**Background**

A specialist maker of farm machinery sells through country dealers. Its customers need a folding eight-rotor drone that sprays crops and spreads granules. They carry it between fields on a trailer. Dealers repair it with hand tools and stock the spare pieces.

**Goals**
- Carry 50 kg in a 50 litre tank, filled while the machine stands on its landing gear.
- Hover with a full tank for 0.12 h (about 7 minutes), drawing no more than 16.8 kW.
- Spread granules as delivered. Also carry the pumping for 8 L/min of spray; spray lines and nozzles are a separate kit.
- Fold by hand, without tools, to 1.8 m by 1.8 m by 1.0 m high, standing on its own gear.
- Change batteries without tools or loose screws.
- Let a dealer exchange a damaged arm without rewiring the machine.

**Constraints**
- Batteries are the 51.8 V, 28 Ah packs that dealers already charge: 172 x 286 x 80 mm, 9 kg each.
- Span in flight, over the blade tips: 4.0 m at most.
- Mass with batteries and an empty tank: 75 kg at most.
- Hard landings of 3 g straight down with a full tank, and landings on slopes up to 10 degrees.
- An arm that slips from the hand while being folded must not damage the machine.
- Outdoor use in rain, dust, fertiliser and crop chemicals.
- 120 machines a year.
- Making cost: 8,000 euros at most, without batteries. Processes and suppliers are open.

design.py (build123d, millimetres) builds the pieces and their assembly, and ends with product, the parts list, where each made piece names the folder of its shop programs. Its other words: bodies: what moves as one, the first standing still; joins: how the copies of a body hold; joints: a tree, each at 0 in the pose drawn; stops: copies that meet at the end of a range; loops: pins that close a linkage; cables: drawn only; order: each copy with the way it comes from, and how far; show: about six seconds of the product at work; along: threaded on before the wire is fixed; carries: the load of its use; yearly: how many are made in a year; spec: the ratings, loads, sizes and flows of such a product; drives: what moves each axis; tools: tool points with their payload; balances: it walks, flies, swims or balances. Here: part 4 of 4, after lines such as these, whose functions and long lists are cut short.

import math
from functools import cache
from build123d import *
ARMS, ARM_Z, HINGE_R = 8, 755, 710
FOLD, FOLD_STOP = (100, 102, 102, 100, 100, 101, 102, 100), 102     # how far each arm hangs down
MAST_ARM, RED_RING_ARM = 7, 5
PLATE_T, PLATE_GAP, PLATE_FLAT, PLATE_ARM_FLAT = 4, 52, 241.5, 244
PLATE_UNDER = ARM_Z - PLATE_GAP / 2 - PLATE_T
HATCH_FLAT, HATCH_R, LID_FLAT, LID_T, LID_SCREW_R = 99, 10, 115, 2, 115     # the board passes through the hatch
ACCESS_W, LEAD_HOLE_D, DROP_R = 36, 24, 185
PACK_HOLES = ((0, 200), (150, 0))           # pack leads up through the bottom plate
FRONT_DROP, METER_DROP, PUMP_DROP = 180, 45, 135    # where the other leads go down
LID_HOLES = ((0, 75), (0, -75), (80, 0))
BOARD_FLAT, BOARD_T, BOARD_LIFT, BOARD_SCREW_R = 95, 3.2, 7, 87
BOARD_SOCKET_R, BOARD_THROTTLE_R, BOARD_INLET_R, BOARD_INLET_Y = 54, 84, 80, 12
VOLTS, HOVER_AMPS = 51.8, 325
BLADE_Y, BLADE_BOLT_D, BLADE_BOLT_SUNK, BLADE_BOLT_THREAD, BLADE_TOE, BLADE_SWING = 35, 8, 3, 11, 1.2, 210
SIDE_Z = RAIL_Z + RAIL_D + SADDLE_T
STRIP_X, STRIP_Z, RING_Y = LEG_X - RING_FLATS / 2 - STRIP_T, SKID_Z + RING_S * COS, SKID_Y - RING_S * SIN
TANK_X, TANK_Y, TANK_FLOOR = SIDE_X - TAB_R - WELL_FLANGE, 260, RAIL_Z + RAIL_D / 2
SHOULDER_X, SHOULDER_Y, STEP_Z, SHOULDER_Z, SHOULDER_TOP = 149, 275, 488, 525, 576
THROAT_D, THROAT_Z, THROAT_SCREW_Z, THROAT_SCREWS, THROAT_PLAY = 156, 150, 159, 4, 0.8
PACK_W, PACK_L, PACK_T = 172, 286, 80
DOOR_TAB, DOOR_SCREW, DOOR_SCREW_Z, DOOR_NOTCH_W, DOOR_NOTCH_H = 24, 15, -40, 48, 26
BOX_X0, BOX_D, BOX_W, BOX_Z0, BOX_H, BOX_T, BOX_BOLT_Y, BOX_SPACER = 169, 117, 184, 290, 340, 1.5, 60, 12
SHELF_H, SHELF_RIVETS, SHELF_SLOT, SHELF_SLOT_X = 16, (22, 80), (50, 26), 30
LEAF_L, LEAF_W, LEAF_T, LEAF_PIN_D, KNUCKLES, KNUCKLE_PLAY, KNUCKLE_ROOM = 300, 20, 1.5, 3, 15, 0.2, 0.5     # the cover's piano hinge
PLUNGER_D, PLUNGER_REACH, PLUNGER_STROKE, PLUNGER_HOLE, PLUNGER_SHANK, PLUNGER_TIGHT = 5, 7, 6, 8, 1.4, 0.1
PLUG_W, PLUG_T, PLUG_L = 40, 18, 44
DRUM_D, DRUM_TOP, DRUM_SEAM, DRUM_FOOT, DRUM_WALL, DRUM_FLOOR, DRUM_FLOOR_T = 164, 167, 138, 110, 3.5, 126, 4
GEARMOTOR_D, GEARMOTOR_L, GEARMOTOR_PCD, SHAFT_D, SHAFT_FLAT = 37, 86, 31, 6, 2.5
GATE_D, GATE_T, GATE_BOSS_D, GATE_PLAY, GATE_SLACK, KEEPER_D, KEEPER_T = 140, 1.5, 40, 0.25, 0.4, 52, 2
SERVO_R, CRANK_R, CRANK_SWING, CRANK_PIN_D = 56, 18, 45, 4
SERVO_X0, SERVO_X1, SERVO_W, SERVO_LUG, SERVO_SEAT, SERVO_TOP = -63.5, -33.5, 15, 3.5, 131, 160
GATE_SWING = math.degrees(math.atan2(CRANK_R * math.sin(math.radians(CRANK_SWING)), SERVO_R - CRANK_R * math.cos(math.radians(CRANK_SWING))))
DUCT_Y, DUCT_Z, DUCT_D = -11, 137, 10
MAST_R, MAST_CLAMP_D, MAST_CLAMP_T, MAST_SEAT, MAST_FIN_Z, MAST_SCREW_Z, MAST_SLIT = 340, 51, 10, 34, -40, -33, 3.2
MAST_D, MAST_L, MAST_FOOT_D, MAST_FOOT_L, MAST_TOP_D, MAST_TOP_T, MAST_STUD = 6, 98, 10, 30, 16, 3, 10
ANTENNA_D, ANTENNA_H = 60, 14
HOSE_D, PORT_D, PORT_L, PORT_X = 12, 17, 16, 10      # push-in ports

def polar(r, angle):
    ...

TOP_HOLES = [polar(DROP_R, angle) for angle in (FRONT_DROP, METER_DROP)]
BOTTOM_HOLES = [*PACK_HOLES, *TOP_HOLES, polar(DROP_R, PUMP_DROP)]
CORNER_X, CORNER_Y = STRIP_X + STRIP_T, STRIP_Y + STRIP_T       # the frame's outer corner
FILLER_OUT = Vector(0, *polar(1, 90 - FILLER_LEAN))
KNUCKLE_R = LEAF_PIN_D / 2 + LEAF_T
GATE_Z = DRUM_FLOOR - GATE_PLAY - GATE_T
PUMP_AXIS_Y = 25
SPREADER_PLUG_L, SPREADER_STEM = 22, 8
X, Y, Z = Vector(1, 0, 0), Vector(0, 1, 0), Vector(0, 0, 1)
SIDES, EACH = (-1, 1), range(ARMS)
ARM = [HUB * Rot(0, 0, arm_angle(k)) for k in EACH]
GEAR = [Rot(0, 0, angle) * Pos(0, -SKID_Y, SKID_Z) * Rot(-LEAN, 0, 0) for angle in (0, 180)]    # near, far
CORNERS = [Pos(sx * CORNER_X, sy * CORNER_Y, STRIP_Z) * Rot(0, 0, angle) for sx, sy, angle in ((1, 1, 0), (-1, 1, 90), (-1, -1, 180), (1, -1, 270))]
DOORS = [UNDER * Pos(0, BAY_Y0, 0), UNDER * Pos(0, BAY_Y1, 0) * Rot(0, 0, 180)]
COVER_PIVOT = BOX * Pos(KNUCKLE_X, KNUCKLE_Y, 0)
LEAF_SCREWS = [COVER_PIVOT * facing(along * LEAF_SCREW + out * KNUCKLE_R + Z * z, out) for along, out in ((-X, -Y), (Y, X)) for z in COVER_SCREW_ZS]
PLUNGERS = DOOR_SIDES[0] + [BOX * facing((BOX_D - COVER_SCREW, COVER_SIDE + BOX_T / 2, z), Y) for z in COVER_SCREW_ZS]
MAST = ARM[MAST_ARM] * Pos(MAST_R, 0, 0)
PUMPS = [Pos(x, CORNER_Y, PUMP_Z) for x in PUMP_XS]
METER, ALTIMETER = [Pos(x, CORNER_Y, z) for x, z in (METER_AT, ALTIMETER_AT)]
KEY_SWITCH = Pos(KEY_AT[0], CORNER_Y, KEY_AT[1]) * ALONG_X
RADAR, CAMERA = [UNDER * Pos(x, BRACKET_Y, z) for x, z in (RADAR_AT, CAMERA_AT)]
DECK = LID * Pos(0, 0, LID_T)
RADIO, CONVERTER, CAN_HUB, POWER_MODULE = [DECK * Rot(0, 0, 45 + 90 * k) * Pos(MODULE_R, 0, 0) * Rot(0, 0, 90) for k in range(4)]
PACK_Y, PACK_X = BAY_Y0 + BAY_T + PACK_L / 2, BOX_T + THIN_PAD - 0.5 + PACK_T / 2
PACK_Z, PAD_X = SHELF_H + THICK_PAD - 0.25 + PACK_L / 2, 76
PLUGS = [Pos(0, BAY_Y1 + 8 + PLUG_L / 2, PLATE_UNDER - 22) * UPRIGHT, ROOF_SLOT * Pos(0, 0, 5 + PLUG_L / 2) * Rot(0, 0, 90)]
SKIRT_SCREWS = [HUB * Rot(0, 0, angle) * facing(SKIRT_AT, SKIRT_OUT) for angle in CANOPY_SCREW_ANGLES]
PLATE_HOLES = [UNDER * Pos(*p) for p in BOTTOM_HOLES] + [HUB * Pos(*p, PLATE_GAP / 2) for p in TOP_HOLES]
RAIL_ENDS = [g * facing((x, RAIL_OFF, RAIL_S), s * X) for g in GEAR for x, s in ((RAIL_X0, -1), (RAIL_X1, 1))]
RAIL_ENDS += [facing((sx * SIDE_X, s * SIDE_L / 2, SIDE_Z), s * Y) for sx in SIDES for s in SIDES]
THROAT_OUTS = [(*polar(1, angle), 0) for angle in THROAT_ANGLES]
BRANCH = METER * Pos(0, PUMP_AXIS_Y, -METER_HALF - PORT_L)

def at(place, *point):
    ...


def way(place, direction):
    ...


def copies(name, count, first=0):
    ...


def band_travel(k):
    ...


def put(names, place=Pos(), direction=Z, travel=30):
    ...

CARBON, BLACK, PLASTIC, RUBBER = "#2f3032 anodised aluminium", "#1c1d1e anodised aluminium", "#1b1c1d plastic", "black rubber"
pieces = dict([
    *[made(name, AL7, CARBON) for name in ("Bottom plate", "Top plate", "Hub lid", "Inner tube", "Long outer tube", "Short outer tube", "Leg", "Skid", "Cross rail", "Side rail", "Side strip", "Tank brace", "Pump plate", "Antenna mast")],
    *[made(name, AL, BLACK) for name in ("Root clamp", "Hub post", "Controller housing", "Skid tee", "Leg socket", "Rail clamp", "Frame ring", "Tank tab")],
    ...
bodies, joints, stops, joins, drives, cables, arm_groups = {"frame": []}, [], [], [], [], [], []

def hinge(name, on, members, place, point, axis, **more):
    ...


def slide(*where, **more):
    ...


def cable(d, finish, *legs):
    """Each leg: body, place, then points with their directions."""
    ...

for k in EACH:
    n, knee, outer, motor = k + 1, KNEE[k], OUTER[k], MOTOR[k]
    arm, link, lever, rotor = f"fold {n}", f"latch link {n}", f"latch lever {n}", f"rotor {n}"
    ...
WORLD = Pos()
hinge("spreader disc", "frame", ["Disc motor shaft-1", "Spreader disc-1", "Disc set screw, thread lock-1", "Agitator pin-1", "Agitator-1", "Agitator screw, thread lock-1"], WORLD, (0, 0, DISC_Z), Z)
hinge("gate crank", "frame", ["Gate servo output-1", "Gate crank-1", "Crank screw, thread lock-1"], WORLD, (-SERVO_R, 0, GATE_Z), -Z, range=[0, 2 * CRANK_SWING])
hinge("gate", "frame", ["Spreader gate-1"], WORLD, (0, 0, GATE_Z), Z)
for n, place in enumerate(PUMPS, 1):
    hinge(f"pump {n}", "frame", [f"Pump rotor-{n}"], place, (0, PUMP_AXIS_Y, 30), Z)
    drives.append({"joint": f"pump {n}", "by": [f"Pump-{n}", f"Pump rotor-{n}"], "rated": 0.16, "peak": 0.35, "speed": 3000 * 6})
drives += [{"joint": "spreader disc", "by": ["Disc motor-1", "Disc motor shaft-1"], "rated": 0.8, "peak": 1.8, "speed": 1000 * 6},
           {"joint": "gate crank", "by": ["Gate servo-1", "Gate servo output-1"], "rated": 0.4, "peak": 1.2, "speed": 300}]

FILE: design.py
# The packs are changed by hand: two plungers free the near door, which lifts out, and two the cover, which swings aside. The far door and the hinge stay screwed on.
COVER_SWING = round(270 - 2 * math.degrees(math.atan2(KNUCKLE_R, KNUCKLE_R + KNUCKLE_PLAY)), 1)
slide("pack door", "frame", ["Housing door-1"], DOORS[0], (0, DOOR_SCREW, DOOR_SCREW_Z), -Y, range=[0, DOOR_TAB + 6], comes_out=True,
      after={f"plunger {n}": PLUNGER_STROKE for n in (1, 2)}, holds_by=["Plunger pin-1", "Housing door-1"])
hinge("box cover", "frame", ["Box cover-1", "Cover hinge half-1", *copies("Cover nut", 2, 2), *copies("Cover screw, nylon patch", 2, 2), *copies("Plunger body", 2, 2), "Thick pad-2"],
      COVER_PIVOT, (0, 0, BOX_H / 2), -Z, range=[0, COVER_SWING], after={f"plunger {n}": PLUNGER_STROKE for n in (3, 4)}, holds_by=["Plunger pin-3", "Box shell-1"])
for n, (place, on) in enumerate(zip(PLUNGERS, ["frame"] * 2 + ["box cover"] * 2), 1):
    slide(f"plunger {n}", on, [f"Plunger pin-{n}"], place, (0, 0, 0), Z, range=[0, PLUNGER_STROKE], holds_by=[f"Plunger body-{n}", f"Plunger pin-{n}"])
stops.append({"joint": "box cover", "at": COVER_SWING, "between": ["Cover hinge half-1", "Box hinge half-1"]})
CRANK_PIN = polar(CRANK_R, CRANK_SWING)
MODULES = ["Flight controller-1", "Radio link-1", "Converter-1", "CAN hub-1", "Power module-1"]
# The modules are stuck on with foam tape, the pads by their own backing, the speed controllers with heat-conducting adhesive.
joins += [*[[name, "Hub lid-1", "glue"] for name in MODULES], ["GNSS antenna-1", "Antenna mast-1", "glue"], ["Antenna mast-1", "Mast foot-1", "glue"], ["Mast clamp-1", f"Inner tube-{MAST_ARM + 1}", "clamp"],
          *[[name, "Bottom plate-1" if i < len(BOTTOM_HOLES) else "Top plate-1", "press"] for i, name in enumerate(copies("Plate grommet", len(PLATE_HOLES)))],
          *[[f"Rail plug-{i + 1}", (copies("Cross rail", 2) + copies("Side rail", 2))[i // 2], "press"] for i in range(len(RAIL_ENDS))],
          ["Filler cap-1", "Tank-1", "press"], ["Agitator pin-1", "Disc motor shaft-1", "press"], ["Spreader plug-1", "Spreader housing-1", "glue"], *[[name, "Spreader housing-1", "press"] for name in copies("Throat insert", THROAT_SCREWS)],
          *[[name, "Hub lid-1", "press"] for name in copies("Lid grommet", len(LID_HOLES))], ["Door trim-1", "Housing door-2", "press"], ["Roof grommet-1", "Box roof-1", "press"],
          ["Hose branch-1", "Flow meter-1", "press"], *[[name, unit, "press"] for name, unit in zip(copies("Port plug", 3), ("Pump-1", "Pump-2", "Flow meter-1"))],
          *[[f"Skid foam-{n}", f"Skid-{n}", "press"] for n in (1, 2)], *[[f"Skid cap-{i + 1}", f"Skid-{i // 2 + 1}", "press"] for i in range(4)],
          *[[f"Tank tab-{i + 1}", f"Side rail-{2 - i // 2}", "clamp"] for i in range(4)], *[[name, "Tank-1", "press"] for name in copies("Well nut", 4)],
          *[[name, "Housing door-2", "press"] for name in copies("Door nut", 2)], *[[name, sheet, "press"] for name, sheet in zip(copies("Cover nut", 4), ["Box shell-1"] * 2 + ["Box cover-1"] * 2)],
          *[[name, sheet, "press"] for name, sheet in zip(copies("Plunger body", 4), ["Pack housing-1"] * 2 + ["Box cover-1"] * 2)],
          ["Thin pad-1", "Bottom plate-1", "glue"], ["Thin pad-2", "Box shell-1", "glue"], ["Thick pad-1", "Housing door-2", "glue"], ["Thick pad-2", "Box cover-1", "glue"],
          ["Thick pad-3", "Box shelf-1", "glue"], *[[name, "Box roof-1", "glue"] for name in copies("Roof pad", 2)], *[[name, "Box shell-1", "glue"] for name in copies("Side pad", 2)]]

# To spray, the spreader gives way to a sump plug that seals in the throat above its screw holes, with hoses to the pumps and from the meter to nozzles.
# That kit is off the aircraft, and the pumps' inlets and the meter's outlet are plugged
# Supply
#   51.8 V, 325 A at the hover's limit of 16.8 kW, but about 370 A with these propellers and a full tank: two packs in parallel, each with its own fuse, by an anti-spark plug and two 16 mm2 leads to M8 terminals of 350 A on the power board (J1 to J4).
#   The motors are stopped from the remote; pulling the plugs isolates the aircraft.
#   With the key switch off or its lead broken, the flight controller sends no throttle signals; it heeds the switch only while the motors are stopped.
#   Rotors 1 to 8: speed controller in each arm, 40 A at that limit, about 46 A with these propellers and 105 A for seconds, by 12 AWG silicone leads from XT90 sockets J11 to J18;
#   throttle from J21 to J28, fed by the flight controller at J20; three 12 AWG phase leads each. The 55 mm that a fold takes lies as a wave in the tubes when the arm is up.
#   Arm lamps: 5 V from their speed controllers.   Pumps: 1.2 A each from fused J31 and J32, with their throttle.
#   Disc motor: 2.3 A, and 5.2 A at its peak torque, from fused J35 through the spreader's plug, so that a jam leaves the radio link's supply alone.
#   5 V, 3 A: power module from fused J34, to the flight controller, which feeds the GNSS antenna and the flow meter and reads the key switch.
#   12 V, 15 A: converter from fused J33, to the CAN hub, which feeds radio link, both radars, camera and gate servo, and commands the disc motor.
BOARD_TOP, DECK_TOP = ARM_Z - PLATE_GAP / 2 + BOARD_LIFT + BOARD_T, ARM_Z + PLATE_GAP / 2 + PLATE_T + LID_T
OUTLETS = [(-BOARD_INLET_R, s * 9) for s in SIDES] + [(s * 11, -BOARD_INLET_R) for s in (*SIDES, 0)]      # pumps, converter, power module and disc motor


def lead(d, colour, *points):
    cable(d, f"{colour} rubber", ("frame", WORLD, *points))


def port(place, x, y, z, leaving=True):
    return at(place, x, y, z), way(place, X * math.copysign(1, x) * (1 if leaving else -1))


for s, colour in zip(SIDES, ("black", "red")):
    e, x, z, half = s * 5, BOX_X0 + SHELF_SLOT_X, PLATE_UNDER - 19, PLUG_L / 2
    lead(8.5, colour, ((e, PACK_Y + PACK_L / 2, z), Y), (at(PLUGS[0], e, 0, half), Y))
    lead(8.5, colour, (at(PLUGS[0], e, 0, -half), Y), ((e, PACK_HOLES[0][1], PLATE_UNDER + 3), Z), ((e, PACK_HOLES[0][1] - 35, ARM_Z + 10), -Y),
         ((s * BOARD_INLET_Y, BOARD_INLET_R + 28, ARM_Z + 12), -Y), ((s * BOARD_INLET_Y, BOARD_INLET_R, BOARD_TOP), -Z))
    lead(8.5, colour, ((x, e, BOX_Z0 + PACK_Z + PACK_L / 2), Z), (at(PLUGS[1], e, 0, -half), Z))
    lead(8.5, colour, (at(PLUGS[1], e, 0, half), Z), ((PACK_HOLES[1][0], e, PLATE_UNDER + 2), Z - X / 2), ((BOARD_INLET_R + 28, s * BOARD_INLET_Y, ARM_Z + 12), -X),
         ((BOARD_INLET_R, s * BOARD_INLET_Y, BOARD_TOP), -Z))
lead(5, "white", port(DECK, 36, 0, 11), ((80, 0, DECK_TOP - 2), -Z), ((40, 0, ARM_Z + 12), -X), ((0, 0, BOARD_TOP), -Z))
lead(4, "red", ((*OUTLETS[3], BOARD_TOP), Z), ((5, -77, DECK_TOP), Z), port(POWER_MODULE, -27, 0, 7, False))
lead(3, "black", port(POWER_MODULE, 27, 0, 7), ((70, -18, DECK_TOP + 12), -X), port(DECK, 36, -14, 11, False))
lead(4, "red", ((*OUTLETS[2], BOARD_TOP), Z), ((-30, 0, ARM_Z + 14), Y), ((0, 75, DECK_TOP - 2), Z), port(CONVERTER, -31, 0, 9, False))
lead(4, "black", port(CONVERTER, 31, 8, 9), ((-100, 0, DECK_TOP + 8), -Y), port(CAN_HUB, -30, -12, 7, False))
lead(3, "white", port(DECK, -36, -14, 11), port(CAN_HUB, -30, 12, 7, False))
lead(3, "white", port(DECK, -36, 14, 11), ((-48, 30, DECK_TOP + 22), Y), ((-10, 96, DECK_TOP + 20), X), port(RADIO, 30, 0, 10, False))
lead(3, "black", port(CAN_HUB, 30, 12, 7), ((20, -40, DECK_TOP + 8), X), ((92, -4, DECK_TOP + 18), Y), port(RADIO, -30, -8, 10, False))
cable(2.5, RUBBER, ("frame", MAST, ((-ANTENNA_D / 2, 0, MAST_SEAT + MAST_L + 6), -X), ((-42, 0, MAST_SEAT + MAST_L - 4), -Z), ((-8, 0, 88), X - Z * 2), ((-9, -6, 40), -Z), ((-12, -22.5, 0), -Z),
                    ((-45, -16, -22), -X), ((-92, -4, -39), -X)), ("frame", WORLD, ((190, -40, PLATE_UNDER - 14), Y - X), ((PACK_HOLES[1][0] + 8, 0, PLATE_UNDER + 2), Z), ((120, 0, ARM_Z + 14), -X),
                                                                   ((82, 7, DECK_TOP - 2), Z), port(DECK, 36, 14, 11, False)))


def drop(angle, dx, dy, from_above=True):
    """Down through the grommets in the hub's plates."""
    x, y = polar(DROP_R, angle)
    return [((x + dx, y + dy, z), -Z) for z in (DECK_TOP - 4, PLATE_UNDER - 3)[not from_above:]]


def to_spreader(e):
    return [((-167, e, STRIP_Z), -Z), ((-166, e, SIDE_Z), -Z), ((-142, DUCT_Y + e, 185), X - 3 * Z), ((-DRUM_D / 2 - SPREADER_PLUG_L, DUCT_Y + e, DUCT_Z), X)]


for d, start, dx, dy, end in ((3, port(CAN_HUB, -30, 12, 7), -4, -4, [(at(CAMERA, 0, 28, 0), -Y)]), (3, port(CAN_HUB, -30, 0, 7), -4, 4, [((-205, 4, PLATE_UNDER - 60), -Z), (at(RADAR, 0, 80, 0), -Y)]),
                              (3, port(CAN_HUB, -30, 0, 7), 4, -4, to_spreader(-2))):
    lead(d, "black", start, ((-140, dy, DECK_TOP + 14), -X), *drop(FRONT_DROP, dx, dy), *end)
lead(4.5, "black", ((*OUTLETS[4], BOARD_TOP), Z), ((0, -45, ARM_Z + 22), Y), ((-45, 0, ARM_Z + 24), -X), ((-140, 4, ARM_Z + 10), -X), *drop(FRONT_DROP, 4, 4, False), *to_spreader(2))
lead(4.5, "black", ((SPREADER_STEM - DRUM_D / 2, DUCT_Y - 1.5, DUCT_Z), X), ((4.5 - GEARMOTOR_D / 2, DUCT_Y - 1.5, DUCT_Z), X))
lead(2.5, "black", ((SPREADER_STEM - DRUM_D / 2, DUCT_Y + 2.5, DUCT_Z), X), ((-SERVO_R, -SERVO_W / 2, DUCT_Z), X + Y / 4))
for start, angle, e, end in (([((*OUTLETS[0], BOARD_TOP), Z), ((-62, 50, ARM_Z + 14), Y), ((-108, 106, ARM_Z + 10), Y - X)], PUMP_DROP, -3, at(PUMPS[0], -20, PUMP_AXIS_Y, 10)),
                             ([((*OUTLETS[1], BOARD_TOP), Z), ((-57, 54, ARM_Z + 18), Y), ((-104, 110, ARM_Z + 10), Y - X)], PUMP_DROP, 3, at(PUMPS[1], -20, PUMP_AXIS_Y, 10)),
                             ([port(DECK, -36, 0, 11), ((-30, 100, DECK_TOP + 26), Y + X / 2), ((95, 128, DECK_TOP + 14), X)], METER_DROP, -3, at(METER, 13, 20, 10)),
                             ([port(CAN_HUB, 30, 0, 7), ((0, 0, DECK_TOP + 30), Y), ((95, 134, DECK_TOP + 14), X)], METER_DROP, 3, at(ALTIMETER, 0, 30, -10)),
                             ([port(DECK, -36, 0, 11), ((-30, 96, DECK_TOP + 30), Y + X / 2), ((95, 122, DECK_TOP + 14), X)], METER_DROP, -6, at(KEY_SWITCH, -13, 18, -2))):
    side = math.copysign(1, end[0])
    lead(3, "black", *start, *drop(angle, e, e, angle == METER_DROP), ((side * 105 + e, 250, 660), Y - Z), ((end[0] + side * 7, CORNER_Y + 25, STRIP_Z), -Z), (end, -Z))
for place, s in zip(PUMPS, (1, -1)):
    start, end = at(place, PORT_X, PUMP_AXIS_Y, -42 - PORT_L), at(BRANCH, s * PORT_X, 0, -12 - PORT_L)
    cable(HOSE_D, "clear", ("frame", WORLD, (start, -Z), (((start[0] + end[0]) / 2, end[1], start[2] - (end[0] - start[0]) / 2), X), ((*end[:2], start[2]), Z), (end, Z)))


def gear_side(j):
    g, pair = GEAR[j], lambda name, row=0: copies(name, 2, 4 * row + 2 * j)
    bolted = lambda bolt, nut, row, direction: [put(pair(bolt, row), g, direction, 50), put(pair(nut, row), g, -direction, 15)]
    return [{"put": [f"Skid-{j + 1}"]}, put(f"Skid foam-{j + 1}", g, X, 470), *[put(name, g, s * X, 230) for name, s in zip(pair("Skid tee"), SIDES)],
            *[put(name, g, s * X) for name, s in zip(pair("Skid cap"), SIDES)], put(pair("Leg"), g, Z, 50), *bolted("Leg bolt", "Leg nut", 0, -Y), *bolted("Leg bolt", "Leg nut", 1, -Y),
            put(pair("Rail clamp"), g, Z, 440), put(f"Cross rail-{j + 1}", g, -X, 440), *bolted("Rail bolt", "Rail nut", 0, Z), *bolted("Leg bolt", "Leg nut", 2, -Y),
            put(pair("Frame ring"), g, Z, 170), put(pair("Leg socket"), g, Z, 50), *bolted("Leg bolt", "Leg nut", 3, -Y)]


def singly(names, directions, travel=30):
    return [put(name, WORLD, direction, travel) for name, direction in zip(names, directions)]


def clinched(*numbers):
    return [put([f"Plunger body-{n}", f"Plunger pin-{n}"], PLUNGERS[n - 1]) for n in numbers]


INBOARD = [X, -X, -X, X]
# The leads are pulled in as each arm is built, and plugged in through the hatch before the lid goes on; the order lists pieces only
order = [
    {"group": "far gear", "steps": gear_side(1)},
    *[{"group": f"side rail {n}", "steps": [{"put": [f"Side rail-{n}"]}, *singly(copies("Tank tab", 2, 4 - 2 * n), [s * Y * (2 * n - 3) for s in SIDES], 150)]} for n in (1, 2)],
    *gear_side(0), put(["Rail saddle-1", "Rail saddle-3"]), put("@side rail 1"), put("@side rail 2"), put(["Rail saddle-2", "Rail saddle-4"], WORLD, -Z), put("@far gear", WORLD, Y - Z, 60),
    put(copies("Saddle bolt", 4), travel=55), put(copies("Saddle nut", 4), WORLD, -Z, 15), *[put(f"Rail plug-{i + 1}", place) for i, place in enumerate(RAIL_ENDS)],
    *singly(copies("Side strip", 2), (X, -X)),
    *singly(copies("Ring bolt", 4), INBOARD, 50), *singly(copies("Ring nut", 4), [-v for v in INBOARD], 15),
    *[put(f"Frame corner-{i + 1}", place, X + Y) for i, place in enumerate(CORNERS)], put("Tank brace-1"), put("Pump plate-1", WORLD, -Y),
    *[put(copies("Corner screw, thread lock", 2, 4 * i + 2 * j), place, out) for i, place in enumerate(CORNERS) for j, out in enumerate((X, Y))],
    {"group": "box", "steps": [{"put": ["Box shell-1"]}, put(copies("Cover nut", 2), WORLD, Y, 10), put(["Box shelf-1", "Box roof-1"], WORLD, X, 120),
                               *[put(copies("Box rivet", 4, 4 * i), WORLD, s * Y) for i, s in enumerate(SIDES)], put(["Thin pad-2", *copies("Roof pad", 2), "Thick pad-3"], WORLD, X, 120),
                               *[put(name, WORLD, -s * Y, 10) for name, s in zip(copies("Side pad", 2), SIDES)], put("Roof grommet-1")]},
    put(copies("Lower box bolt", 2) + copies("Upper box bolt", 2), WORLD, -X, 40), put(copies("Box spacer", 4), WORLD, X), put("@box", WORLD, X), put(copies("Box nut", 4), WORLD, X, 120),
    {"group": "tank", "steps": [{"put": ["Tank-1"]}, *singly(copies("Well nut", 4), (X, X, -X, -X)), put("Filler cap-1", WORLD, FILLER_OUT)]},
    put("@tank", travel=600), *singly(copies("Tab screw", 4), (X, X, -X, -X)),
    {"group": "disc motor", "steps": [{"put": ["Disc motor shaft-1", "Disc motor-1"]}, put("Agitator pin-1", WORLD, X)]},
    {"group": "spreader", "steps": [{"put": ["Spreader housing-1"]}, *singly(copies("Throat insert", THROAT_SCREWS), [-Vector(out) for out in THROAT_OUTS], 10),
                                    put("@disc motor", travel=140), put("Spreader plug-1", WORLD, -X), put(["Gate servo-1", "Gate servo output-1"], WORLD, -Z, 55),
                                    put(copies("Servo screw", 2), WORLD, -Z), put("Spreader gate-1", WORLD, -Z, 40), put("Gate keeper-1", WORLD, -Z, 40), put(copies("Keeper screw, thread lock", 4), WORLD, -Z),
                                    put("Gate crank-1", WORLD, -Z), put("Crank screw, thread lock-1", WORLD, -Z), put("Agitator-1"), put("Agitator screw, thread lock-1"),
                                    put("Spreader disc-1", WORLD, -Z), put("Disc set screw, thread lock-1", WORLD, X, 90)]},
    put("@spreader", WORLD, -Z, 95), *singly(copies("Throat sleeve", THROAT_SCREWS), THROAT_OUTS), *singly(copies("Throat screw, nylon patch", THROAT_SCREWS), THROAT_OUTS),
    *[put([f"Pump-{n}", f"Pump rotor-{n}"], WORLD, Y) for n in (1, 2)], put(["Flow meter-1", "Height radar-1", "Key switch-1"], WORLD, Y), put(copies("Pump screw, thread lock", 14), WORLD, Y, 70),
    put(["Hose branch-1", *copies("Port plug", 2)], WORLD, -Z, 20), put("Port plug-3", travel=20),
    *[group for groups in arm_groups for group in groups],
    {"group": "door 2", "steps": [{"put": ["Housing door-2"]}, *singly(copies("Door nut", 2), (-X, X), 10), put("Door trim-1"), put("Thick pad-1", WORLD, -Y)]},
    {"group": "housing", "steps": [{"put": ["Pack housing-1"]}, *clinched(1, 2)]},
    {"group": "hub", "steps": [
        {"put": ["Bottom plate-1"]}, put(copies("Plate grommet", len(BOTTOM_HOLES))), put(copies("Hub post", 4)), put(copies("Post screw, thread lock", 4), WORLD, -Z),
        put(copies("Root clamp", ARMS)), put(copies("Root screw, thread lock", 4 * ARMS), WORLD, -Z), put("Top plate-1"), put(copies("Plate grommet", len(TOP_HOLES), len(BOTTOM_HOLES))),
        put(copies("Post screw, thread lock", 4, 4)), put(copies("Board spacer", 4), travel=60), put("Power board-1", travel=60), put(copies("Board screw, thread lock", 4), travel=60),
        put("Thin pad-1", WORLD, -Z), put("@housing", WORLD, -Z), put(copies("Housing screw, thread lock", 6), WORLD, -Z, 100), put("@door 2", WORLD, Y, 40),
        *singly(copies("Door screw, nylon patch", 2), (X, -X)), put("Radar bracket-1", WORLD, -Z), put(copies("Bracket screw, thread lock", 2), WORLD, -Z),
        put(["Obstacle radar-1", "Camera-1"], WORLD, -X, 60), put(copies("Sensor screw, thread lock", 4), WORLD, -Y)]},
    put("@hub", travel=800), put(copies("Socket screw, thread lock", 16), travel=80),
    *[put(f"@arm {k + 1}", ARM[k], X, 130) for k in EACH], put(copies("Root cross bolt, thread lock", ARMS), travel=60), put(copies("Root bolt, thread lock", 4 * ARMS), travel=50),
    put("Hub lid-1"), put(copies("Lid grommet", len(LID_HOLES))), put(copies("Lid screw, thread lock", ARMS)), put(MODULES), put("Mast foot-1"), put("Antenna mast-1"), put("GNSS antenna-1"),
    put("Battery pack-1", WORLD, -Y, 300), {**put("Housing door-1", WORLD, -Y, 40), "aside": {f"Plunger pin-{n}": way(PLUNGERS[n - 1], Z * PLUNGER_STROKE) for n in (1, 2)}},
    put("Battery pack-2", WORLD, X, 110),
    {"group": "cover", "steps": [{"put": ["Box cover-1"]}, *clinched(3, 4), put(copies("Cover nut", 2, 2), WORLD, -X, 10), put("Thick pad-2", WORLD, -X)]},
    # The cover is latched before its hinge is screwed on, so that the pins line up with their holes.
    {"put": ["@cover"], "path": [[0, PLUNGER_STROKE, 0], [40, 0, 0]]}, put(["Cover hinge half-1", "Box hinge half-1"], WORLD, X - Y),

    *[put(name, place) for name, place in zip(copies("Cover screw, nylon patch", 4), LEAF_SCREWS)], put("Pack plug-1", WORLD, (3 * X + 4 * Y) / 5, 220), put("Pack plug-2", WORLD, X),
    *[put(name, place) for name, place in zip(copies("Canopy buffer", 3), SKIRT_SCREWS)], put("Canopy-1", travel=100), *[put(name, place) for name, place in zip(copies("Canopy screw, nylon patch", 3), SKIRT_SCREWS)],
]


def every(name, value):
    return {name.format(k + 1): value(k) if callable(value) else value for k in EACH}


def spun(turns):
    return every("rotor {}", lambda k: 360 * turns * (1 if k % 2 else -1))


product = {
    "name": "Eight-rotor folding agricultural spraying and spreading drone, 50 L",
    "yearly": 120,
    "pieces": pieces,
    "bodies": bodies,
    "joins": joins,
    "joints": joints,
    "stops": stops,
    "loops": [{"between": ["gate", "gate crank"], "type": "slot", "at": [CRANK_PIN[0] - SERVO_R, CRANK_PIN[1], GATE_Z + GATE_T / 2], "axis": [0, 0, 1], "along": [*polar(1, 180 - GATE_SWING), 0]}],
    "drives": drives,
    "tools": [{"on": "Tank-1", "at": [0, 0, (TANK_FLOOR + SHOULDER_TOP) / 2], "payload_kg": 50}],
    "balances": True,
    "cables": cables,
    "order": order,
    "carries": [{"on": ["Tank-1"], "newtons": 490}],
    "show": [{"move": {**every("fold {}", lambda k: -FOLD[k]), **every("latch lever {}", -180)}, "seconds": 1.6},
             {"move": {**every("latch link {}", 90), **every("band {}.slide", band_travel)}, "seconds": 0.6},
             {"move": {**every("latch lever {}", -90), **every("band {}.turn", 180)}, "seconds": 0.5},
             {"move": {**every("blade {}a", 90 + BLADE_TOE), **every("blade {}b", 90 + BLADE_TOE)}, "seconds": 1},
             {"move": {**spun(1), "spreader disc": 360}, "seconds": 0.8},
             {"move": {**spun(5), "spreader disc": 1800, "gate crank": 2 * CRANK_SWING}, "seconds": 2.2, "steady": True}],
    "spec": {"grams": 47900 + 2 * 9000, "volts": VOLTS, "watts": round(VOLTS * HOVER_AMPS, -2), "run_hours": 0.12, "use": "agricultural drone, outdoor"},
}
